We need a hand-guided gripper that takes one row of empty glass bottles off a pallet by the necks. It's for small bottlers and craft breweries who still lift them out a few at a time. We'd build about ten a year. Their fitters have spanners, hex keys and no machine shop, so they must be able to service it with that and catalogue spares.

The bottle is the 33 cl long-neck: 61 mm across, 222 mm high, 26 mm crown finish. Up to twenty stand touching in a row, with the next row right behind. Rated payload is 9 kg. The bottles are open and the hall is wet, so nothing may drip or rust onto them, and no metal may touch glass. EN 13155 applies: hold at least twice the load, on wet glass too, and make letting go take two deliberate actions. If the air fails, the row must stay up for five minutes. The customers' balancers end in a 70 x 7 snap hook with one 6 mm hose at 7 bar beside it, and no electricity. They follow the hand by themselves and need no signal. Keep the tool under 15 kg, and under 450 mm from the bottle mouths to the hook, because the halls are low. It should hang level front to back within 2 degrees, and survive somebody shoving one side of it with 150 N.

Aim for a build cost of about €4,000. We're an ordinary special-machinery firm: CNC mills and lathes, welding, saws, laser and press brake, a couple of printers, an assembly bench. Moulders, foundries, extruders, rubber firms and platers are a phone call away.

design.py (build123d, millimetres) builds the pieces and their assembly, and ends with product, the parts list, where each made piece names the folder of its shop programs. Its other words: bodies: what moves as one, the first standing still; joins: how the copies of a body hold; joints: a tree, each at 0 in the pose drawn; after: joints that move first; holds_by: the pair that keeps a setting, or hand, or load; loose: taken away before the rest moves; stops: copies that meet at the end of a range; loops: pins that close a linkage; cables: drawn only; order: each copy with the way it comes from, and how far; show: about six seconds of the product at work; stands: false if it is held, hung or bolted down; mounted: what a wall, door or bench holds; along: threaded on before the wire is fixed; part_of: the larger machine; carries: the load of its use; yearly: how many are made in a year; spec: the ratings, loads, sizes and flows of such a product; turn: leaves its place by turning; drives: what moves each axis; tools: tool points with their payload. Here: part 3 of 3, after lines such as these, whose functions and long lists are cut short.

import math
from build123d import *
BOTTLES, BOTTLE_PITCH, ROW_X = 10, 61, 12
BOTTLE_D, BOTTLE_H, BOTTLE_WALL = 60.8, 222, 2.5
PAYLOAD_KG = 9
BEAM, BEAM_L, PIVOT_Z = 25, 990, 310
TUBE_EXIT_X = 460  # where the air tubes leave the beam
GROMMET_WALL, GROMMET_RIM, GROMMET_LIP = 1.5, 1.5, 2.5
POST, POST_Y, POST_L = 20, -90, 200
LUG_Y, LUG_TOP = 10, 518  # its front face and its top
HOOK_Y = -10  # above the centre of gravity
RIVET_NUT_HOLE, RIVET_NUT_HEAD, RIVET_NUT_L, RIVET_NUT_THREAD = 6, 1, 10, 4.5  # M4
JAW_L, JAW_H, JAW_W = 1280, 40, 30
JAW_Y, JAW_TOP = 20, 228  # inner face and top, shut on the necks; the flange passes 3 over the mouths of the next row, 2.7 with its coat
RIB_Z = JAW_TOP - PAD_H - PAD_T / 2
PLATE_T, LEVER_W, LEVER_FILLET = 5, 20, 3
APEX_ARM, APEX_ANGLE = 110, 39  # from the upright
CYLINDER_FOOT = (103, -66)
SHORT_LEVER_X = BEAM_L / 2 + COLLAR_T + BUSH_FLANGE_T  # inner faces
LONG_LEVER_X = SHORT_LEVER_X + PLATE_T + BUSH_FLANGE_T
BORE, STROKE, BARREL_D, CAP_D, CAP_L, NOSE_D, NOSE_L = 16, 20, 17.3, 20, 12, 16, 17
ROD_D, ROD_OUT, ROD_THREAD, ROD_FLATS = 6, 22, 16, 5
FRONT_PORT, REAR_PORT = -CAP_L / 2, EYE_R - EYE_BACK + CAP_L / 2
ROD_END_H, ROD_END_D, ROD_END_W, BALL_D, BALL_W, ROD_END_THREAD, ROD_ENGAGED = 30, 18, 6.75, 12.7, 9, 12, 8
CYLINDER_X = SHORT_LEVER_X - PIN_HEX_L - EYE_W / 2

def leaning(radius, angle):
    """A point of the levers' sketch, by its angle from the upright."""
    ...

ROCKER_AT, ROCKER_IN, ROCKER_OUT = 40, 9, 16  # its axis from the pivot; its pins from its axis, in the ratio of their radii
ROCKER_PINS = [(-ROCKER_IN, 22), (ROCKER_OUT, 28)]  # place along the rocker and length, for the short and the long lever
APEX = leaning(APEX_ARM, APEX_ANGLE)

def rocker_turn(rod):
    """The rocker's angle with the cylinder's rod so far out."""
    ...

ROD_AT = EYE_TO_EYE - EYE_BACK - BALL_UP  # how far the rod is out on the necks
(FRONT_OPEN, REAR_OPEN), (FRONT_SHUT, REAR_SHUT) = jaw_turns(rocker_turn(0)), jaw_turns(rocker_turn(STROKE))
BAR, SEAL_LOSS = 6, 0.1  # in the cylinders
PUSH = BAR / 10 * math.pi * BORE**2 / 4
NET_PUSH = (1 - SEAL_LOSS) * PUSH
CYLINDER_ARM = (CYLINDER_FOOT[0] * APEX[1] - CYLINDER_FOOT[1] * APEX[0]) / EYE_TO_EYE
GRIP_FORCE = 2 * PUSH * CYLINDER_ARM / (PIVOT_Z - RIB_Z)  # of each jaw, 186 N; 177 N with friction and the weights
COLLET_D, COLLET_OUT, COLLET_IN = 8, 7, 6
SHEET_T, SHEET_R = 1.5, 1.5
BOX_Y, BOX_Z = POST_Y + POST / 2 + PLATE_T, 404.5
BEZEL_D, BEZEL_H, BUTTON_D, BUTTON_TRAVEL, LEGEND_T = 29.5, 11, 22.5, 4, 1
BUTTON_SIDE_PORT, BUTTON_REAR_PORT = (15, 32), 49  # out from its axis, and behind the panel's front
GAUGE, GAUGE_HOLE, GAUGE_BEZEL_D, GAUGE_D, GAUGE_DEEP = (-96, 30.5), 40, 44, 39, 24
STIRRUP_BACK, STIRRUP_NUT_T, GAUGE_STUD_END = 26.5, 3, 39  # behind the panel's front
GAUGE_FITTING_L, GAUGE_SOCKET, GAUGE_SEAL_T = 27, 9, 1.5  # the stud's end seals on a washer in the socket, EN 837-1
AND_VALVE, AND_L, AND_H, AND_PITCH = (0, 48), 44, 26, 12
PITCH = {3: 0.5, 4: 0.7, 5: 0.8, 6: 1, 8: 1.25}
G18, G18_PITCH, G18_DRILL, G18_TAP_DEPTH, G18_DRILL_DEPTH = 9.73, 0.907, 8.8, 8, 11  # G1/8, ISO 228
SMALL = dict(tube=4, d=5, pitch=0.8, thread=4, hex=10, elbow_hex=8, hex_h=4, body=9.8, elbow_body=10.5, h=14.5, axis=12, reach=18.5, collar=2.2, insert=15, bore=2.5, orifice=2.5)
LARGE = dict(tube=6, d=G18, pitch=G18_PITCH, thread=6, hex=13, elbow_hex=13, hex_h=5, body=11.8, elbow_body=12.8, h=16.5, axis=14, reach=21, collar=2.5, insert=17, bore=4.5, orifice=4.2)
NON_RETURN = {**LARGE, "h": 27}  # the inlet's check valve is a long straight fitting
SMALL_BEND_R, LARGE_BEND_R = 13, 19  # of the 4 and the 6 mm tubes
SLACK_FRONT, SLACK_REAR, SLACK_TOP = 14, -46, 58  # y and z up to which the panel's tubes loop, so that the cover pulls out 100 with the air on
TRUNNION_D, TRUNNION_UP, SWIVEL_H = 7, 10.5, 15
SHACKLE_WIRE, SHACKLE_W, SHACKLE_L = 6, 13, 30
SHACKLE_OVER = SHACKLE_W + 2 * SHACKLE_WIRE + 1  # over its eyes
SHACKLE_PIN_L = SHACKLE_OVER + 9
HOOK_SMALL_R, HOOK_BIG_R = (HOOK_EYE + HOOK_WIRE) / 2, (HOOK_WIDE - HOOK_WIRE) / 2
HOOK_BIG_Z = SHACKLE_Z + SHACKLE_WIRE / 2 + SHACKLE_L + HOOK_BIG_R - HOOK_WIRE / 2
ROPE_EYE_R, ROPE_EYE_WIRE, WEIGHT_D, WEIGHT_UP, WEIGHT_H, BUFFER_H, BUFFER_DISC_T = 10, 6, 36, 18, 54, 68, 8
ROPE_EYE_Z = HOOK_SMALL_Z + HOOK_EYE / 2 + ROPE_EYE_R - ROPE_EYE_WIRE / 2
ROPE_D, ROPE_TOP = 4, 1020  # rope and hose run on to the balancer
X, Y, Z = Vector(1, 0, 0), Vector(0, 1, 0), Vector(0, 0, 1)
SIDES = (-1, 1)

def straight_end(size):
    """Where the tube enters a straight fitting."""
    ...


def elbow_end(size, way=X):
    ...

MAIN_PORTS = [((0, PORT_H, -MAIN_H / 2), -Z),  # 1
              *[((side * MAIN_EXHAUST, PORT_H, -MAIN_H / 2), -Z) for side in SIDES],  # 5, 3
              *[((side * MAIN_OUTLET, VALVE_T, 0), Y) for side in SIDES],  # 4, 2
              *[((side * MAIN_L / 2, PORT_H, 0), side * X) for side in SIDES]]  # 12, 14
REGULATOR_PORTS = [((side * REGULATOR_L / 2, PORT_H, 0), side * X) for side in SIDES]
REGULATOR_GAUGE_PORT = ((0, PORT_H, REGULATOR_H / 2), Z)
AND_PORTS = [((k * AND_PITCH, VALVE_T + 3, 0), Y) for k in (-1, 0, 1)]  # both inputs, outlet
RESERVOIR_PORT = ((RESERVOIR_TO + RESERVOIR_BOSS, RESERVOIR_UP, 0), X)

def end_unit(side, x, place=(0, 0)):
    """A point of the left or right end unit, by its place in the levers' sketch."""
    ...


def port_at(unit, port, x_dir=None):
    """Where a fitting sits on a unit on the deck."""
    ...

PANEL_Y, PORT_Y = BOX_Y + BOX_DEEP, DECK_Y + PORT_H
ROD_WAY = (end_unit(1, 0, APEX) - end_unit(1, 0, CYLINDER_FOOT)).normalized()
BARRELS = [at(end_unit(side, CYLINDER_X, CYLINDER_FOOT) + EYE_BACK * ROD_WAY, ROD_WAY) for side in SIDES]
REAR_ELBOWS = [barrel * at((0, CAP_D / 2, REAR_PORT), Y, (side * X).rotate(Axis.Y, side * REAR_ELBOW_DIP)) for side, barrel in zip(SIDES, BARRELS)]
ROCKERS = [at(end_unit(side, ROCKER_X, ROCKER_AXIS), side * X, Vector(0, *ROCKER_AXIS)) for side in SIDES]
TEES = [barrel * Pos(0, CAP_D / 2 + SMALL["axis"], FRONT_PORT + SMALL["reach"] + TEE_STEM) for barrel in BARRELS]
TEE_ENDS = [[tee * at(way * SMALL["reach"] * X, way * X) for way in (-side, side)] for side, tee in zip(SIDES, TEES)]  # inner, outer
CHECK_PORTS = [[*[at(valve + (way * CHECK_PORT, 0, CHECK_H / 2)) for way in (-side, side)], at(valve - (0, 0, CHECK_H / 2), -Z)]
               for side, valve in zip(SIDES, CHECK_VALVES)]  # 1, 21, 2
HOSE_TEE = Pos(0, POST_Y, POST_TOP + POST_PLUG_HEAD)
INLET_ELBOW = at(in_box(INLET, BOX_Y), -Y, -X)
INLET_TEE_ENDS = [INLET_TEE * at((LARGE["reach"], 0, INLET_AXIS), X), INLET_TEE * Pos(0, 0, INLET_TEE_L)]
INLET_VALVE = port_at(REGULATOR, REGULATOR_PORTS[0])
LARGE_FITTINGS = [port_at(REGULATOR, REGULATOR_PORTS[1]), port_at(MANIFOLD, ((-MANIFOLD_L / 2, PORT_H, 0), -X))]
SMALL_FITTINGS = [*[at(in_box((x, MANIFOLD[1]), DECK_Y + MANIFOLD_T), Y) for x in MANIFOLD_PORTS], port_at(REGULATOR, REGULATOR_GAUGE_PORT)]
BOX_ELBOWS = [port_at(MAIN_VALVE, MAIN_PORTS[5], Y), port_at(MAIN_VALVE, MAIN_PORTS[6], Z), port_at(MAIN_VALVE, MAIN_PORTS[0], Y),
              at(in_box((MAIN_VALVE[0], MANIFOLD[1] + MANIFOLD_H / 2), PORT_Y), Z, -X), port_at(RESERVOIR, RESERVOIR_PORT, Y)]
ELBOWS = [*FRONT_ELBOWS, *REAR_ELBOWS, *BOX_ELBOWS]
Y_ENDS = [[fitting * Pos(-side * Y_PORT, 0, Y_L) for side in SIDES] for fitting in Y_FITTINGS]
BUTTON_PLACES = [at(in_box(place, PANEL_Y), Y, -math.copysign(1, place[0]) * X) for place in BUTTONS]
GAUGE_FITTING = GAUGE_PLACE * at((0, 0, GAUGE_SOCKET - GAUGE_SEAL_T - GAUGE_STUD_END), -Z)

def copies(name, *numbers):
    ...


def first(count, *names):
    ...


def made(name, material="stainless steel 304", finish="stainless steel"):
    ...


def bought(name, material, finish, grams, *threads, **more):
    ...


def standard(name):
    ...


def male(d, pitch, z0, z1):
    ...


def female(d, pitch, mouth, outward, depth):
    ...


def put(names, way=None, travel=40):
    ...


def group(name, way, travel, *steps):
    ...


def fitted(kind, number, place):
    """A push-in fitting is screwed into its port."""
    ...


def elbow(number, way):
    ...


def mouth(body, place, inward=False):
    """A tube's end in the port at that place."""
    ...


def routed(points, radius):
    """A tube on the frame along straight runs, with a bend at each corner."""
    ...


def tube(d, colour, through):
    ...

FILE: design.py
def air_lines():
    """The two hoses, the piping in the box, and four tubes for each end."""
    green, black_left, black_right = [[(place * Pos(BUTTON_SIDE_PORT[0], 0, -BUTTON_SIDE_PORT[1])).position, (place * Pos(0, 0, -BUTTON_REAR_PORT)).position] for place in BUTTON_PLACES]
    left_feed, main_feed, right_feed, gauge_feed = [(place * straight_end(SMALL)).position for place in SMALL_FITTINGS]
    open_pilot, close_pilot, main_in, store_feed, store = [(place * elbow_end(SMALL)).position for place in BOX_ELBOWS]
    and_left, and_right, and_out = [port_at(AND_VALVE, port).position for port in AND_PORTS]
    (inlet, tap), non_return = [place.position for place in INLET_TEE_ENDS], (INLET_VALVE * straight_end(NON_RETURN)).position
    gauge = (GAUGE_FITTING * Pos(0, 0, GAUGE_FITTING_L)).position
    hose = (HOSE_TEE * elbow_end(LARGE)).position
    feed_y, drop_x, top = green[0].Y, non_return.X - LARGE_BEND_R - 1, BOX_Z + SLACK_TOP
    low, middle, high = left_feed.Z, black_left[0].Z, green[0].Z
    turn_y, gauge_y = main_feed.Y + SMALL_BEND_R + 1, gauge.Y - SMALL_BEND_R - 0.5
    lines = [
        # supply hose, and the loop from the post to the box
        tube(6, "#12503a", [mouth("frame", HOSE_TEE * elbow_end(LARGE)), ["frame", [80, POST_Y, hose.Z + 20], [1, 0, 0.7]], ["frame", [135, POST_Y + 5, 650], [0, 0.1, 1]],
                            ["hook", [60, HOOK_Y - 40, 830], [-0.4, 0.2, 1]], ["hook", [12, HOOK_Y - 12, ROPE_TOP], [0, 0, 1]]]),
        tube(6, "#8c1420", [mouth("frame", HOSE_TEE * elbow_end(LARGE, -X)), ["frame", [-55, POST_Y, hose.Z], [-1, 0, 0]], ["frame", [-100, POST_Y, 478], [0, 0, -1]],
                            mouth("frame", INLET_ELBOW * elbow_end(LARGE), True)]),
        # inlet tee to the check valve and to the close button
        tube(6, "red", routed([inlet, (drop_x, PORT_Y, inlet.Z), (drop_x, PORT_Y, non_return.Z), non_return], LARGE_BEND_R)),
        tube(4, "red", routed([tap, (tap.X, SLACK_FRONT, tap.Z), (-10, SLACK_FRONT, top), (116, SLACK_FRONT, top), (116, feed_y - 2, top), (116, feed_y, high), green[0]], SMALL_BEND_R)),
        # regulator to manifold and gauge
        tube(6, "red", routed([(place * straight_end(LARGE)).position for place in LARGE_FITTINGS], LARGE_BEND_R)),
        tube(4, "red", routed([gauge_feed, (gauge.X, PORT_Y, BOX_Z + 2), (-150, gauge_y, BOX_Z + 2), (-150, gauge_y, gauge.Z), (gauge.X, gauge_y, gauge.Z), gauge], SMALL_BEND_R)),
        # manifold to main valve, reservoir and open buttons; the first tube is a loop that is pushed in from the front
        tube(4, "red", routed([main_feed, (main_feed.X, turn_y, low), (main_in.X, turn_y, main_in.Z), main_in], SMALL_BEND_R)),
        tube(4, "red", routed([store_feed, (store.X, PORT_Y, store_feed.Z), (store.X, feed_y, store.Z - 32), (store.X, feed_y, store.Z), store], SMALL_BEND_R)),
        tube(4, "red", routed([left_feed, (left_feed.X, SLACK_FRONT, low), (-60, SLACK_FRONT, low), (-60, SLACK_FRONT, middle), (-110, feed_y, middle), black_left[0]], SMALL_BEND_R)),
        tube(4, "red", routed([right_feed, (right_feed.X, SLACK_FRONT, low), (62, SLACK_FRONT, middle), (62, feed_y, middle), black_right[0]], SMALL_BEND_R)),
        # pilot lines from the buttons
        tube(4, "blue", routed([green[1], (green[1].X, SLACK_REAR, high), (green[1].X, SLACK_REAR, top), (65, -28, top), (65, PORT_Y, top), (close_pilot.X, PORT_Y, top), close_pilot], SMALL_BEND_R)),
        *[tube(4, "black", routed([out, (out.X, SLACK_REAR, middle), (side * 118, SLACK_REAR, BOX_Z - 6), (side * 108, 8, BOX_Z - 2), (side * 30, 8, BOX_Z + 4), (port.X + side * 8, 8, port.Z), (port.X, -20, port.Z), port], SMALL_BEND_R))
          for side, out, port in ((-1, black_left[1], and_left), (1, black_right[1], and_right))],
        tube(4, "black", routed([and_out, and_out + 18 * Y, (open_pilot.X, and_out.Y + 18, open_pilot.Z), open_pilot], SMALL_BEND_R)),
    ]
    for k, (side, name) in enumerate(zip(SIDES, ("left", "right"))):
        beside = SMALL["tube"] / 2 + 0.05

        def along_beam(start, way):
            floor, level = PIVOT_Z - 6, PIVOT_Z - way * beside
            return routed([start, (start.X, way * beside, start.Z), (side * beside, way * beside, start.Z), (side * beside, way * beside, floor),
                           (side * 100, way * beside, floor), (side * 200, way * beside, level), (side * 300, -6, level), (side * TUBE_EXIT_X, -6, level), (side * TUBE_EXIT_X, BEAM / 2 + GROMMET_LIP + 2, level)], SMALL_BEND_R)

        feed, pilot_port, outlet = [place * Pos(0, 0, COLLET_OUT) for place in CHECK_PORTS[k]]
        run, rear = TEES[k].position, REAR_ELBOWS[k] * elbow_end(SMALL)
        sag = outlet.position + (-side, 11, -SMALL_BEND_R)
        lines += [
            # closing line and opening line, through the beam
            tube(4, "#2f7fd0", [*along_beam(Y_ENDS[0][k].position, -1), ["frame", [side * (TUBE_EXIT_X + 3), 55, run.Z - 10], [side * 0.3, 1, 1]],
                                [f"{name} barrel", list(run + (side * 4, 0, 16)), [side, 0.5, 0]], ["front jaw", list(run + (side * 27, 11, -14)), [0, -0.1, -1]], mouth("front jaw", feed, True)]),
            tube(4, "black", [*along_beam(Y_ENDS[1][k].position, 1), ["frame", [side * (TUBE_EXIT_X - 10), 62, run.Z - 16], [-side * 0.1, 1, 0.8]], mouth(f"{name} barrel", TEE_ENDS[k][0], True)]),
            # the check valve's pilot, and its outlet to the cylinder's cap end, which stays above the lever's tail and 20 over the mouths
            tube(4, "black", [mouth(f"{name} barrel", TEE_ENDS[k][1]), ["front jaw", list(run + (side * 44, 0, -22)), [0, 0, -1]], mouth("front jaw", pilot_port, True)]),
            tube(4, "black", [mouth("front jaw", outlet), ["front jaw", list(sag), [-side * 0.3, 1, -0.2]], mouth(f"{name} barrel", rear, True)]),
        ]
    return lines


CYLINDER = f"round air cylinder {BORE} x {STROKE}, ISO 6432, double-acting, 121 N at 6 bar"
ROD_END = "female rod end M6, right-hand, stainless, bore 6, 3 kN"
ELBOW = "push-in elbow M5, 4 mm tube, swivelling, 10 bar"
LARGE_ELBOW = "push-in elbow G1/8, 6 mm tube, swivelling, 10 bar"
LARGE_TEE = "push-in branch tee G1/8, 6 mm tube, swivelling, 10 bar"
PLUG_IN_TEE = "push-in tee with 4 mm stem, 4 mm tube, 10 bar"
Y_FITTING = "push-in Y connector M5, 4 mm tube, 10 bar"
SMALL_FITTING = "push-in pneumatic fitting M5, 4 mm tube, straight, 10 bar"
LARGE_FITTING = "push-in pneumatic fitting G1/8, 6 mm tube, straight, 10 bar"
FEMALE_FITTING = "push-in pneumatic fitting G1/8 female, 4 mm tube, straight, 10 bar"
CHECK_VALVE = "pilot-operated check valve with bleed button, 4 mm push-in ports, 10 bar"
INLET_CHECK = "straight check valve, 6 mm push-in to G1/8 male, 10 bar"
FEMALE_TEE = "push-in run tee G1/8 female, 6 mm and 4 mm tube, 10 bar"
AIR_REGULATOR = "miniature air pressure regulator G1/8, 0.5 to 8 bar, relieving, locking knob"
PUSH_BUTTON = "pneumatic push button 22 mm, momentary, 3/2 valve closed at rest, 4 mm push-in ports"
PANEL_GAUGE = "panel pressure gauge 40, 0 to 10 bar, G1/8 at the back, with front ring and stirrup"
LIFTING_RING = "stainless swivel hoist ring M8, turns and tilts, 200 kg"
ROPE_END = "balancer rope end with buffer spring, weight, eye and snap hook 70 x 7, 50 kg"
M5_STUD, G18_STUD = male(5, PITCH[5], 0, -SMALL["thread"]), male(G18, G18_PITCH, 0, -LARGE["thread"])

pieces = {
    **{key: value for name in ("Beam", "Lower arm", "Post", "Upper arm", "Lug", "Centre leg", "Centre bar", "Rocker lug", "Long lever", "Short lever", "Foot block",
                               "Bleed cover", "Box base", "Box cover", "Bracket plate") for key, value in made(name).items()},
    # The jaws' backs, lower edges and flanges have a 0.3 coat of polyamide, so that no steel meets glass
    **made("Rear jaw", finish="black plastic"), **made("Front jaw", finish="black plastic"),
    **made("Pivot pin", "stainless steel 303"), **made("Cylinder pin", "stainless steel 303"), **made("Spacer", "stainless steel 303"),
    **made("Pad clamp", "stainless steel 303"), **made("Rocker axle", "stainless steel 303"), **made("Rocker", "phosphor bronze", "bronze"),
    **made("Post plug", "aluminium 6061-T6", "aluminium"), **made("Handle", "aluminium 6061-T6", "aluminium"), **made("Manifold", "aluminium 6061-T6", "aluminium"),
    **made("Chassis", "aluminium 5052-H32", "aluminium"),
    **made("Depth stop", "acetal (POM)", "black plastic"), **made("Pad", "foam", "black rubber"), **made("Pad rib", "foam", "black rubber"), **made("Pad skirt", "foam", "black rubber"),
    # Fasteners are A2 stainless. A screw that has no lock nut is set with medium threadlocker.
    "Depth stop screw": standard("ISO10642 M4x16"), "Pad screw": standard("ISO7380 M4x6, thread lock"), "Foot screw": standard("ISO4762 M5x12"),
    "Check valve screw": standard("ISO4762 M3x30"), "Valve screw": standard("ISO4762 M3x25"), "Handle bolt": standard("ISO4017 M8x20"),
    "Jaw bolt": standard("ISO7380 M6x30"), "Apex bolt": standard("ISO7380 M6x35"), "Bracket bolt": standard("ISO7380 M6x45"),
    "Cover screw": standard("ISO7380 M5x8"), "Manifold screw": standard("ISO7380 M5x16"),
    **{name: standard("ISO7040 M6") for name in ("Jaw nut", "Cylinder pin nut", "Apex nut", "Bracket nut", "Shackle nut")},
    **{name: standard("ISO7040 M8") for name in ("Rocker axle nut", "Ring nut")},
    "Rod nut": standard("ISO4035 M6"), "Clinch nut": standard("CLINCH M5"), "Pivot washer": standard("ISO7089 M8"),
    "Inner rocker pin": standard("ISO2338 5x22"), "Outer rocker pin": standard("ISO2338 5x28"),
    "Rivet nut": bought("blind rivet nut M4, flat head, sheet 0.5-3, stainless", "stainless steel", "stainless steel", 1.4, female(4, PITCH[4], (0, 0, -RIVET_NUT_L), -Z, RIVET_NUT_THREAD)),
    "Handle washer": bought("large washer ISO 7093 M8, 8.4 x 24 x 2", "stainless steel", "stainless steel", 6.2),
    "Pin washer": bought("large washer ISO 7093 M4, 4.3 x 12 x 1", "stainless steel", "stainless steel", 0.8),
    "Eye washer": bought("large washer ISO 7093 M3, 3.2 x 9 x 0.8", "stainless steel", "stainless steel", 0.35),
    "Pin screw": standard("ISO7380 M4x8, thread lock"), "Eye screw": standard("ISO4762 M3x8, thread lock"),
    "Beam spring pin": bought("slotted spring pin ISO 8752 4 x 24, stainless", "stainless spring steel", "stainless steel", 1.4),
    "Post spring pin": bought("slotted spring pin ISO 8752 4 x 20, stainless", "stainless spring steel", "stainless steel", 1.2),
    "Bush": bought("flanged plain bush 8 x 10 x 5.5, flange 15, plastic", "filled pa6 with solid lubricant", "dark grey plastic", 0.37),
    "Beam grommet": bought("slim rubber grommet 17 x 11 for a 14 mm hole in a 2 mm wall", "rubber", "black rubber", 0.9, flexible=True),
    "Feed grommet": bought("slim rubber grommet 20 x 14 for a 17 mm hole in a 2 mm wall", "rubber", "black rubber", 1.1, flexible=True),
    "Box grommet": bought("slim rubber grommet 20 x 14 for a 17 mm hole in 1.5 mm sheet", "rubber", "black rubber", 1.1, flexible=True),
    "Tube end plug": bought("tube end plug or cap, plug for tube 20 x 20 x 1-2", "polyethylene", "black plastic", 1.8, flexible=True),
    "Grip": bought("push-on grip for a 25 mm handle, 120 long", "rubber", "black rubber", 38),
    "Cylinder barrel": bought(CYLINDER, "stainless steel 304 and aluminium", "aluminium", 70, *[female(5, PITCH[5], (0, CAP_D / 2, z), Y, 5) for z in (FRONT_PORT, REAR_PORT)]),
    "Cylinder rod": bought(CYLINDER, "stainless steel", "chrome", 25, male(ROD_D, PITCH[6], ROD_OUT, ROD_OUT + ROD_THREAD)),
    "Rod end": bought(ROD_END, "stainless steel", "stainless steel", 19.6, female(ROD_D, PITCH[6], (0, 0, -ROD_END_H), -Z, ROD_END_THREAD)),
    "Rod end ball": bought(ROD_END, "stainless steel", "stainless steel", 5.4),
    "Elbow stud": bought(ELBOW, "brass", "nickel", 2.5, M5_STUD), "Elbow body": bought(ELBOW, "pbt", "black plastic", 2.6), "Elbow collar": bought(ELBOW, "pom", "blue plastic", 0.14),
    "Plug-in tee": bought(PLUG_IN_TEE, "pbt", "black plastic", 5), "Tee collar": bought(PLUG_IN_TEE, "pom", "black plastic", 0.14),
    "Check valve": bought(CHECK_VALVE, "aluminium", "black paint", 34), "Check valve port": bought(CHECK_VALVE, "brass", "nickel", 3),
    "Main valve": bought("pneumatic spool valve 5/2, M5, two air pilots, stays where it is put, 2 to 10 bar", "aluminium", "aluminium", 90, *[female(5, PITCH[5], *port, 6) for port in MAIN_PORTS]),
    "Regulator": bought(AIR_REGULATOR, "aluminium", "grey paint", 80, *[female(G18, G18_PITCH, *port, G18_TAP_DEPTH) for port in REGULATOR_PORTS], female(5, PITCH[5], *REGULATOR_GAUGE_PORT, 6)),
    "Regulator knob": bought(AIR_REGULATOR, "pom", "blue plastic", 8),
    "AND valve": bought("pneumatic two-hand AND valve, ISO 13851 type IIIA, both inputs within 0.5 s, 4 mm push-in ports, 3 to 8 bar", "pom", "green plastic", 45),
    "Reservoir": bought("air reservoir 0.1 l, 40 x 96, with clamp foot, M5 port, 16 bar", "stainless steel and pp", "stainless steel", 190, female(5, PITCH[5], *RESERVOIR_PORT, 6)),
    "Exhaust throttle": bought("exhaust throttle with silencer and knurled screw M5", "brass", "brass", 5, M5_STUD),
    "Y fitting": bought(Y_FITTING, "pbt", "black plastic", 7, M5_STUD), "Y fitting collar": bought(Y_FITTING, "pom", "blue plastic", 0.14),
    "Small fitting": bought(SMALL_FITTING, "brass", "nickel", 7.6, M5_STUD), "Small fitting collar": bought(SMALL_FITTING, "pom", "blue plastic", 0.14),
    "Large fitting": bought(LARGE_FITTING, "brass", "nickel", 14.1, G18_STUD), "Large fitting collar": bought(LARGE_FITTING, "pom", "blue plastic", 0.26),
    "Inlet valve": bought(INLET_CHECK, "brass", "nickel", 20, G18_STUD), "Inlet valve collar": bought(INLET_CHECK, "pom", "blue plastic", 0.26),
    "Inlet tee": bought(FEMALE_TEE, "brass", "nickel", 32, female(G18, G18_PITCH, (0, 0, 0), -Z, 7)),
    "Inlet tee side collar": bought(FEMALE_TEE, "pom", "blue plastic", 0.26), "Inlet tee end collar": bought(FEMALE_TEE, "pom", "blue plastic", 0.14),
    "Inlet elbow stud": bought(LARGE_ELBOW, "brass", "nickel", 8.5, G18_STUD), "Inlet elbow body": bought(LARGE_ELBOW, "pbt", "black plastic", 4),
    "Inlet elbow collar": bought(LARGE_ELBOW, "pom", "black plastic", 0.26),
    "Hose tee stud": bought(LARGE_TEE, "brass", "nickel", 8.5, G18_STUD), "Hose tee body": bought(LARGE_TEE, "pbt", "grey plastic", 6), "Hose tee collar": bought(LARGE_TEE, "pom", "black plastic", 0.26),
    "Legend plate": bought("legend plate holder 30 x 45 for a 22 mm button", "pa66", "black plastic", 1.5),
    "Rating plate": bought("self-adhesive rating plate 98 x 42", "pvc", "white plastic", 1.7),
    "Button barrel": bought(PUSH_BUTTON, "pa66", "black plastic", 12, male(22, 1.5, 0, -12)),
    "Close button": bought(PUSH_BUTTON, "pc", "green plastic", 2.5), "Open button": bought(PUSH_BUTTON, "pc", "black plastic", 2.5),
    "Button nut": bought(PUSH_BUTTON, "pa66", "grey plastic", 3, female(22, 1.5, (0, 0, -SHEET_T), Z, 5)), "Button valve": bought(PUSH_BUTTON, "pa66", "grey plastic", 32),
    "Gauge case": bought(PANEL_GAUGE, "steel and brass", "chrome", 70, male(G18, G18_PITCH, -GAUGE_DEEP, -GAUGE_STUD_END)),
    "Gauge dial": bought(PANEL_GAUGE, "aluminium", "white paint", 1.3), "Gauge pointer": bought(PANEL_GAUGE, "aluminium", "black paint", 0.1),
    "Gauge window": bought(PANEL_GAUGE, "pc", "clear", 1.2), "Gauge stirrup": bought(PANEL_GAUGE, "zinc steel", "zinc steel", 17),
    "Stirrup nut": bought("thin lock nut G1/8, 14 across flats", "brass", "nickel", 2.4, female(G18, G18_PITCH, (0, 0, 0), -Z, STIRRUP_NUT_T)),
    "Gauge seal": bought("flat gauge sealing washer for G1/8, 4.2 x 8 x 1.5", "copper", "copper", 0.5),
    "Gauge fitting": bought(FEMALE_FITTING, "brass", "nickel", 15, female(G18, G18_PITCH, (0, 0, 0), -Z, GAUGE_SOCKET)), "Gauge fitting collar": bought(FEMALE_FITTING, "pom", "blue plastic", 0.14),
    "Ring stud": bought(LIFTING_RING, "stainless steel", "stainless steel", 37, male(8, PITCH[8], 0, -15)), "Lifting ring": bought(LIFTING_RING, "stainless steel", "stainless steel", 105),
    "Ring swivel": bought(LIFTING_RING, "stainless steel", "stainless steel", 30),
    "Shackle": bought("bow of a D shackle 6, 200 kg", "stainless steel", "stainless steel", 23),
    "Shackle pin": bought("bolt of a D shackle 6, 200 kg", "stainless steel", "#6e1216 paint", 10, male(SHACKLE_WIRE, PITCH[6], 2 - SHACKLE_OVER, -SHACKLE_PIN_L)),
    "Snap hook": bought(ROPE_END, "mild steel", "zinc steel", 35.1), "Snap hook gate": bought(ROPE_END, "mild steel", "zinc steel", 9.9),
    "Tag ring": bought("split ring 16 x 1.2, stainless", "stainless spring steel", "stainless steel", 0.5), "Inspection tag": bought("inspection tag 20 x 80", "pvc", "#0f5a2a plastic", 1.7),
    "Rope eye": bought(ROPE_END, "steel", "zinc steel", 15), "Rope weight": bought(ROPE_END, "steel and rubber", "black rubber", 220),
    "Rope buffer": bought(ROPE_END, "spring steel", "blackened steel", 55), "Rope buffer disc": bought(ROPE_END, "rubber", "black rubber", 14),
    "Bottle": bought("33 cl long-neck bottle, empty", "glass", "#3d1c04 glass", 300, prop=True),
}

# ---- Order of assembly
LINING = ("Pad", "Pad rib", "Pad skirt")

order = [
    put("Beam-1"), put("Lower arm-1", -Y), put("Post-1", -Y), put("Bracket plate-1", Y), put("Upper arm-1", Y), put("Lug-1", Y),
    *group("centre frame", -Z, 40, put("Centre bar-1"), put(first(2, "Centre leg"), Z)),
    put(first(2, "Rocker lug"), Z),
    put(first(6, "Rivet nut"), -Z), put(first(3, "Depth stop"), -Z), put(first(6, "Depth stop screw"), -Z), put("Feed grommet-1", Z),
    put("Tube end plug-1", -Z), put("Post plug-1", Z), put("Post spring pin-1", X),
    put(["Hose tee stud-1", "Hose tee body-1", *first(2, "Hose tee collar")], Z),
    {"group": "manifold", "steps": [put("Manifold-1"), fitted("Large fitting", 2, LARGE_FITTINGS[1]), *[fitted("Small fitting", n, SMALL_FITTINGS[n - 1]) for n in (1, 2, 3)], elbow(8, Z)]},
    {"group": "main valve", "steps": [put("Main valve-1"), elbow(7, -Z), put(first(2, "Exhaust throttle"), -Z), elbow(5, -X), elbow(6, X),
                                      *[put([f"Y fitting-{n}", *copies("Y fitting collar", 2 * n - 1, 2 * n)], Y) for n in (1, 2)]]},
    {"group": "regulator", "steps": [put(["Regulator-1", "Regulator knob-1"]), fitted("Inlet valve", 1, INLET_VALVE), fitted("Large fitting", 1, LARGE_FITTINGS[0]), fitted("Small fitting", 4, SMALL_FITTINGS[3])]},
    {"group": "box", "steps": [
        put("Box base-1"), put("Chassis-1", Y, 100), put("Box grommet-1", -Z, 20),
        *[step for n, out in ((1, -X), (2, X)) for step in (put(f"Handle-{n}", out), put(f"Handle washer-{n}", -out), put(f"Handle bolt-{n}", -out), put(f"Grip-{n}", out, 130))],
        put("@manifold", Y, 100), put(first(2, "Manifold screw"), -Y),
        put("@main valve", Y, 100), put("@regulator", Y, 100), put("AND valve-1", Y, 100), put(first(6, "Valve screw"), Y, 100),
        put(first(1, "Inlet tee", "Inlet tee side collar", "Inlet tee end collar"), Y, 100), put(["Inlet elbow stud-1", "Inlet elbow body-1", "Inlet elbow collar-1"], -Y)]},
    *group("back plate", -Y, 60, put("Bracket plate-2"), put(first(4, "Bracket bolt"), -Y, 50)),
    put("@box", Y, 120), put(first(4, "Bracket nut"), Y, 100),
    *group("reservoir", Y, 100, put("Reservoir-1"), elbow(9, X)), put(copies("Valve screw", 7, 8), Y, 100),
    # The four tubes go in now, while the beam's ends are open: each pair is pushed down from the box to its end, and led back
    # through the side hole, 35 from that end. The grommet is slid over them. Later, an old tube draws its new one in.
    put(first(2, "Beam grommet"), Y),
]
for n, out in ((1, -X), (2, X)):
    order += [
        put(f"Pivot pin-{n}", out), put(f"Beam spring pin-{n}", Y),
        put(f"Rocker axle-{n}", out), put(f"Rocker axle nut-{n}", -out, 20),
        *group(f"rocker {n}", out, 40, put(f"Rocker-{n}"), put([f"Inner rocker pin-{n}", f"Outer rocker pin-{n}"], out)), put(f"Pin washer-{n + 2}", out), put(f"Pin screw-{n + 2}", out),
        *group(f"short lever {n}", out, 60, put(f"Short lever-{n}"), put(f"Bush-{n + 2}", -out), put(f"Foot block-{n + 2}", out),
               put(copies("Foot screw", 2 * n + 3, 2 * n + 4), -out), put(f"Cylinder pin-{n}", -out), put(f"Cylinder pin nut-{n}", out),
               put([f"Check valve-{n}", *copies("Check valve port", 3 * n - 2, 3 * n - 1, 3 * n)], out), put(f"Bleed cover-{n}", out), put(copies("Check valve screw", 2 * n - 1, 2 * n), out)),
        *group(f"long lever {n}", out, 60, put(f"Long lever-{n}"), put(f"Bush-{n}", -out), put(f"Foot block-{n}", -out), put(copies("Foot screw", 2 * n - 1, 2 * n), out)),
        put(f"Pivot washer-{n}", out), put(f"Pin washer-{n}", out), put(f"Pin screw-{n}", out),
        *group(f"cylinder {n}", -out, 40, put([f"Cylinder barrel-{n}", f"Cylinder rod-{n}"]), put(f"Rod nut-{n}", ROD_WAY), put([f"Rod end-{n}", f"Rod end ball-{n}"], ROD_WAY),
               *[elbow(k, ROD_WAY.cross(X)) for k in (n, n + 2)],
               put([f"Plug-in tee-{n}", *copies("Tee collar", 2 * n - 1, 2 * n)], ROD_WAY)),
        put(f"Eye washer-{n}", -out), put(f"Eye screw-{n}", -out), put(f"Spacer-{n}", Z), put(f"Apex bolt-{n}", out), put(f"Apex nut-{n}", -out),
    ]
for n, name, inward in ((1, "Rear jaw", Y), (2, "Front jaw", -Y)):
    order += [*group(name.lower(), -Z, 60, put(f"{name}-1"), *[put(f"{strip}-{n}", inward) for strip in LINING],
                     put(copies("Pad clamp", 2 * n - 1, 2 * n), inward), put(copies("Pad screw", 2 * n - 1, 2 * n), -inward)),
              put(copies("Jaw bolt", 2 * n - 1, 2 * n), -Z), put(copies("Jaw nut", 2 * n - 1, 2 * n), Z, 40)]
order += [
    *group("cover", Y, 110, put("Box cover-1"), put(copies("Clinch nut", 1, 2, 3, 4), X, 10), put(copies("Clinch nut", 5, 6, 7, 8), -X, 10),
           put("Rating plate-1", Y), put(first(3, "Legend plate"), Y), *[put([f"Button barrel-{n}", cap], Y) for n, cap in enumerate(("Close button-1", "Open button-1", "Open button-2"), 1)],
           put(first(3, "Button nut"), -Y, 100), put(first(3, "Button valve"), -Y, 100),
           put(first(1, "Gauge case", "Gauge dial", "Gauge pointer", "Gauge window"), Y), put("Gauge stirrup-1", -Y, 100), put("Stirrup nut-1", -Y, 100),
           put("Gauge seal-1", -Y, 100), put(["Gauge fitting-1", "Gauge fitting collar-1"], -Y, 100)),
    put(copies("Cover screw", 1, 2, 3, 4), -X), put(copies("Cover screw", 5, 6, 7, 8), X),
    put("Ring nut-1", -Y), put(first(1, "Ring stud", "Ring swivel", "Lifting ring"), Z),
    *group("rope end", Z, 40, put(first(1, "Snap hook", "Snap hook gate", "Rope eye", "Rope weight", "Rope buffer", "Rope buffer disc")),
           {**put("Shackle-1", -Y, 60), "turn": {"at": [0, HOOK_Y, HOOK_BIG_Z - HOOK_BIG_R], "axis": [1, 0, 0], "angle": 90}}),
    put("Shackle pin-1", Y), put("Shackle nut-1", -Y),
    {"put": ["Tag ring-1"], "in_place": "opened"}, {"put": ["Inspection tag-1"], "in_place": "threaded"},
    *[put(name, -Z, 60) for name in first(BOTTLES, "Bottle")],
]


def placed(steps):
    return [name for step in steps for name in (placed(step["steps"]) if "steps" in step else step["put"]) if name[0] != "@"]


bodies = {
    # The links above the hoist ring swing in each other, and are taken as one body
    "hook": first(1, "Lifting ring", "Shackle", "Shackle pin", "Shackle nut", "Snap hook", "Snap hook gate", "Tag ring", "Inspection tag", "Rope eye", "Rope weight", "Rope buffer", "Rope buffer disc"),
    "swivel": ["Ring swivel-1"],
    "rear jaw": [*first(1, "Rear jaw", *LINING), *first(2, "Long lever", "Bush", "Foot block", "Jaw bolt", "Jaw nut", "Pad clamp", "Pad screw", "Rod end ball", "Spacer", "Apex bolt", "Apex nut"), *first(4, "Foot screw")],
    "front jaw": ["Front jaw-1", *[f"{strip}-2" for strip in LINING], *first(2, "Short lever", "Cylinder pin", "Cylinder pin nut", "Eye washer", "Eye screw", "Check valve", "Bleed cover"), *first(6, "Check valve port"), *first(4, "Check valve screw"),
                  *[name for kind in ("Bush", "Foot block", "Jaw bolt", "Jaw nut", "Pad clamp", "Pad screw") for name in copies(kind, 3, 4)], *copies("Foot screw", 5, 6, 7, 8)],
    **{f"{name} barrel": [f"Cylinder barrel-{n}", f"Plug-in tee-{n}", *copies("Tee collar", 2 * n - 1, 2 * n), *[f"Elbow {part}-{k}" for part in ("stud", "body", "collar") for k in (n, n + 2)]]
       for n, name in ((1, "left"), (2, "right"))},
    **{f"{name} rod": [f"Cylinder rod-{n}", f"Rod nut-{n}", f"Rod end-{n}"] for n, name in ((1, "left"), (2, "right"))},
    **{f"{name} rocker": [f"Rocker-{n}", f"Inner rocker pin-{n}", f"Outer rocker pin-{n}"] for n, name in ((1, "left"), (2, "right"))},
    "close button": ["Close button-1"], "left open button": ["Open button-1"], "right open button": ["Open button-2"],
    "row": first(BOTTLES, "Bottle"),
}
bodies["frame"] = [name for name in placed(order) if not any(name in body for body in bodies.values())]
ENDS = list(enumerate(zip(SIDES, ("left", "right")), 1))
OPEN = {"rear jaw": REAR_OPEN}

product = {
    "name": "Multi-bottle clamping gripper",
    "yearly": 10,
    "part_of": "air balancer",
    "stands": False,
    "mounted": ["Rope weight-1"],
    "pieces": pieces,
    "bodies": bodies,
    "joins": [
        *[[a, b, "weld"] for a, b in (("Lower arm-1", "Beam-1"), ("Post-1", "Lower arm-1"), ("Bracket plate-1", "Post-1"), ("Upper arm-1", "Post-1"), ("Lug-1", "Upper arm-1"))],  # TIG
        *[[f"{name}-{n}", other, "weld"] for n in (1, 2) for name, other in (("Centre leg", "Centre bar-1"), ("Centre leg", "Beam-1"), ("Rocker lug", "Beam-1"))],  # TIG
        *[[f"{pin} rocker pin-{n}", f"Rocker-{n}", "press"] for n in (1, 2) for pin in ("Inner", "Outer")],
        *[[f"Beam spring pin-{n}", other, "press"] for n in (1, 2) for other in ("Beam-1", f"Pivot pin-{n}")],
        *[["Post spring pin-1", other, "press"] for other in ("Post-1", "Post plug-1")],
        *[[f"Bush-{n + k}", f"{lever}-{n}", "press"] for n in (1, 2) for k, lever in ((0, "Long lever"), (2, "Short lever"))],
        *[[name, "Box cover-1", "press"] for name in first(8, "Clinch nut")],  # clinched; of the hardened kind, for stainless sheet
        *[[name, "Centre bar-1", "crimp"] for name in first(6, "Rivet nut")],  # set blind, like a rivet
        *[[f"Grip-{n}", f"Handle-{n}", "press"] for n in (1, 2)],
        *[[f"Plug-in tee-{n}", f"Elbow body-{n}", "press"] for n in (1, 2)],  # the elbow's collet grips the stem, and lets go
        *[[f"Elbow body-{n}", f"Elbow stud-{n}", "crimp"] for n in range(1, len(ELBOWS) + 1)],  # captive as sold, and free to swivel
        *[[f"{name} body-1", f"{name} stud-1", "crimp"] for name in ("Hose tee", "Inlet elbow")],  # captive as sold, and free to swivel
        *[[name, "Beam-1", "snap"] for name in (*first(2, "Beam grommet"), "Feed grommet-1")], ["Box grommet-1", "Box base-1", "snap"],
        ["Regulator knob-1", "Regulator-1", "press"], *[[name, "Gauge case-1", "press"] for name in first(1, "Gauge window", "Gauge pointer")],  # knob and pointer turn in their units
        ["Tube end plug-1", "Post-1", "press"], ["Rating plate-1", "Box cover-1", "glue"],
        *[[f"{strip}-{n}", name, "glue"] for strip in LINING for n, name in ((1, "Rear jaw-1"), (2, "Front jaw-1"))],
        *[[a, b, "linked"] for a, b in (("Shackle-1", "Snap hook-1"), ("Snap hook-1", "Rope eye-1"), ("Tag ring-1", "Snap hook-1"), ("Inspection tag-1", "Tag ring-1"))],
    ],
    "joints": [
        {"name": "swing", "type": "hinge", "on": "hook", "moves": "swivel", "at": [0, HOOK_Y, LUG_TOP + TRUNNION_UP], "axis": [1, 0, 0], "range": [-74, 106], "holds_by": "hand"},
        # The swivel turns all round; the hose allows half a turn each way.
        {"name": "turn", "type": "hinge", "on": "swivel", "moves": "frame", "at": [0, HOOK_Y, LUG_TOP + TRUNNION_UP], "axis": [0, 0, 1], "range": [-180, 180], "holds_by": "hand"},
        {"name": "rear jaw", "type": "hinge", "on": "frame", "moves": "rear jaw", "at": [LONG_LEVER_X, 0, PIVOT_Z], "axis": [-1, 0, 0], "range": [REAR_SHUT, REAR_OPEN]},
        {"name": "front jaw", "type": "hinge", "on": "frame", "moves": "front jaw", "at": [SHORT_LEVER_X, 0, PIVOT_Z], "axis": [1, 0, 0], "range": [FRONT_SHUT, FRONT_OPEN]},
        *[{"name": f"{name} rocker", "type": "hinge", "on": "frame", "moves": f"{name} rocker", "at": list(ROCKERS[n - 1].position), "axis": [-1, 0, 0], "range": [rocker_turn(STROKE), rocker_turn(0)]} for n, (side, name) in ENDS],
        # The eyes have no stop of their own; the levers keep them within 6 degrees.
        *[{"name": f"{name} eye", "type": "hinge", "on": "front jaw", "moves": f"{name} barrel", "at": list(end_unit(side, CYLINDER_X, CYLINDER_FOOT)), "axis": [1, 0, 0]} for n, (side, name) in ENDS],
        *[{"name": f"{name} rod", "type": "slide", "on": f"{name} barrel", "moves": f"{name} rod", "at": list(BARRELS[n - 1].position), "axis": list(ROD_WAY), "range": [-ROD_AT, STROKE - ROD_AT]} for n, (side, name) in ENDS],
        *[{"name": name, "type": "slide", "on": "frame", "moves": name, "at": list(place.position), "axis": [0, -1, 0], "range": [0, BUTTON_TRAVEL]}
          for name, place in zip(("close button", "left open button", "right open button"), BUTTON_PLACES)],
        {"name": "row", "type": "slide", "on": "frame", "moves": "row", "at": [0, 0, BOTTLE_H], "axis": [0, 0, -1], "range": [0, 120], "loose": True, "after": OPEN},
    ],
    "loops": [*[{"between": [f"{name} rod", "rear jaw"], "type": "ball", "at": list(end_unit(side, CYLINDER_X, APEX)), "axis": [1, 0, 0]} for n, (side, name) in ENDS],
              *[{"between": [jaw_name, f"{name} rocker"], "type": "slot", "at": list(end_unit(side, x + PLATE_T / 2, leaning(ROCKER_AT + place, APEX_ANGLE))), "axis": [1, 0, 0], "along": [0, *leaning(1, APEX_ANGLE)]}
                for n, (side, name) in ENDS for jaw_name, x, (place, _) in zip(("front jaw", "rear jaw"), (SHORT_LEVER_X, LONG_LEVER_X), ROCKER_PINS)]],
    "stops": [{"joint": "rear jaw", "at": end, "between": ["Cylinder rod-1", "Cylinder barrel-1"]} for end in (REAR_SHUT, REAR_OPEN)],
    "drives": [{"joint": f"{name} rod", "by": [f"Cylinder barrel-{n}", f"Cylinder rod-{n}"], "rated": round(NET_PUSH), "peak": round(PUSH), "speed": 40} for n, (side, name) in ENDS],
    "tools": [{"on": "Depth stop-1", "at": [0, 0, RIB_Z], "payload_kg": PAYLOAD_KG}],
    # Hold: the ribs lie just under the beads, so a bottle that slips wedges its bead into them. With the crown, each of twenty
    # necks gets 8 to 10 N a side. The weakest bottle of a 9 kg row is held with 3.3 times its weight at a friction of 0.7,
    # 2.2 times at 0.42 and 1.8 times at 0.3 (wet glass); at 0.42, with 2 times if both jaws are bowed outward by
    # JAW_STRAIGHT, and 1.5 times if the tool was set on the row 1.5 degrees off level.
    # Supply: air at 7 bar from the balancer's filter and shut-off valve, about 0.2 litre of free air a cycle; there is nothing electric.
    # The balancer is of the self-sensing kind: it weighs what hangs on its rope and follows the hands, so the tool sends it no signal
    # Mains: green hose (6 mm) from the balancer > tee on the post > red loop > inlet tee > green button, and > check valve > regulator.
    # Regulated rail, 6 bar (red): regulator > gauge, and > manifold > reservoir, port 1 of the main valve and both black buttons.
    # Close: green button > pilot 14 of the main valve > port 4 > Y > blue tubes through the beam > piloted check valves > cap ends.
    # Open: both black buttons within 0.5 s, the two-action release of EN 13155 > AND valve > pilot 12 > port 2 > Y > black tubes >
    # the cylinders' rod sides, and the pilots that lift the check valves. With one button stuck, the AND valve gives nothing.
    # Ports 3 and 5 blow off through throttles, which set the speed.
    # If the air fails, the green button is dead, so no row is picked; a row that hangs can still be set down and let go.
    "cables": [{"d": ROPE_D, "finish": "steel", "through": [["hook", [0, HOOK_Y, ROPE_EYE_Z + WEIGHT_UP + WEIGHT_H], [0, 0, 1]], ["hook", [0, HOOK_Y, ROPE_TOP], [0, 0, 1]]]}, *air_lines()],
    "order": order,
    "show": [
        {"move": {"left open button": BUTTON_TRAVEL, "right open button": BUTTON_TRAVEL}, "seconds": 0.3},
        {"move": {**OPEN, "left open button": 0, "right open button": 0}, "seconds": 0.6},
        {"move": {"row": 60}, "seconds": 0.7},
        {"move": {"row": 0}, "seconds": 0.7},
        {"move": {"close button": BUTTON_TRAVEL}, "seconds": 0.3},
        {"move": {"rear jaw": 0, "close button": 0, "turn": 0, "swing": 0}, "seconds": 0.6},
        {"move": {"turn": 180, "swing": 3}, "seconds": 1.5},
        {"move": {"turn": 0, "swing": 0}, "seconds": 1.5},
    ],
    "carries": [{"on": ["Rear jaw-1", "Front jaw-1"], "newtons": round(9.81 * PAYLOAD_KG)}],
    "spec": {
        "size": [JAW_L, None, None],
        "grams": 13400,
        "work": [{"drive": f"{name} rod", "by": "fluid", "out": "rear jaw", "travel": round(REAR_OPEN - REAR_SHUT, 1), "newtons": round(NET_PUSH * CYLINDER_ARM), "rated": round(PUSH)} for n, (side, name) in ENDS],
        "loads": [*[{"on": f"{name}-1", "newtons": round(GRIP_FORCE), "way": [0, way, 0], "at": [0, way * JAW_Y, RIB_Z]} for name, way in (("Rear jaw", -1), ("Front jaw", 1))],
                  {"in": "Manifold-1", "bar": BAR}],
        "flows": [{"of": "air", "bar": BAR, "in": list((LARGE_FITTINGS[1] * Pos(0, 0, LARGE["h"] / 2)).position), "out": list((SMALL_FITTINGS[1] * Pos(0, 0, SMALL["h"] / 2)).position), "bore": 2}],
    },
}
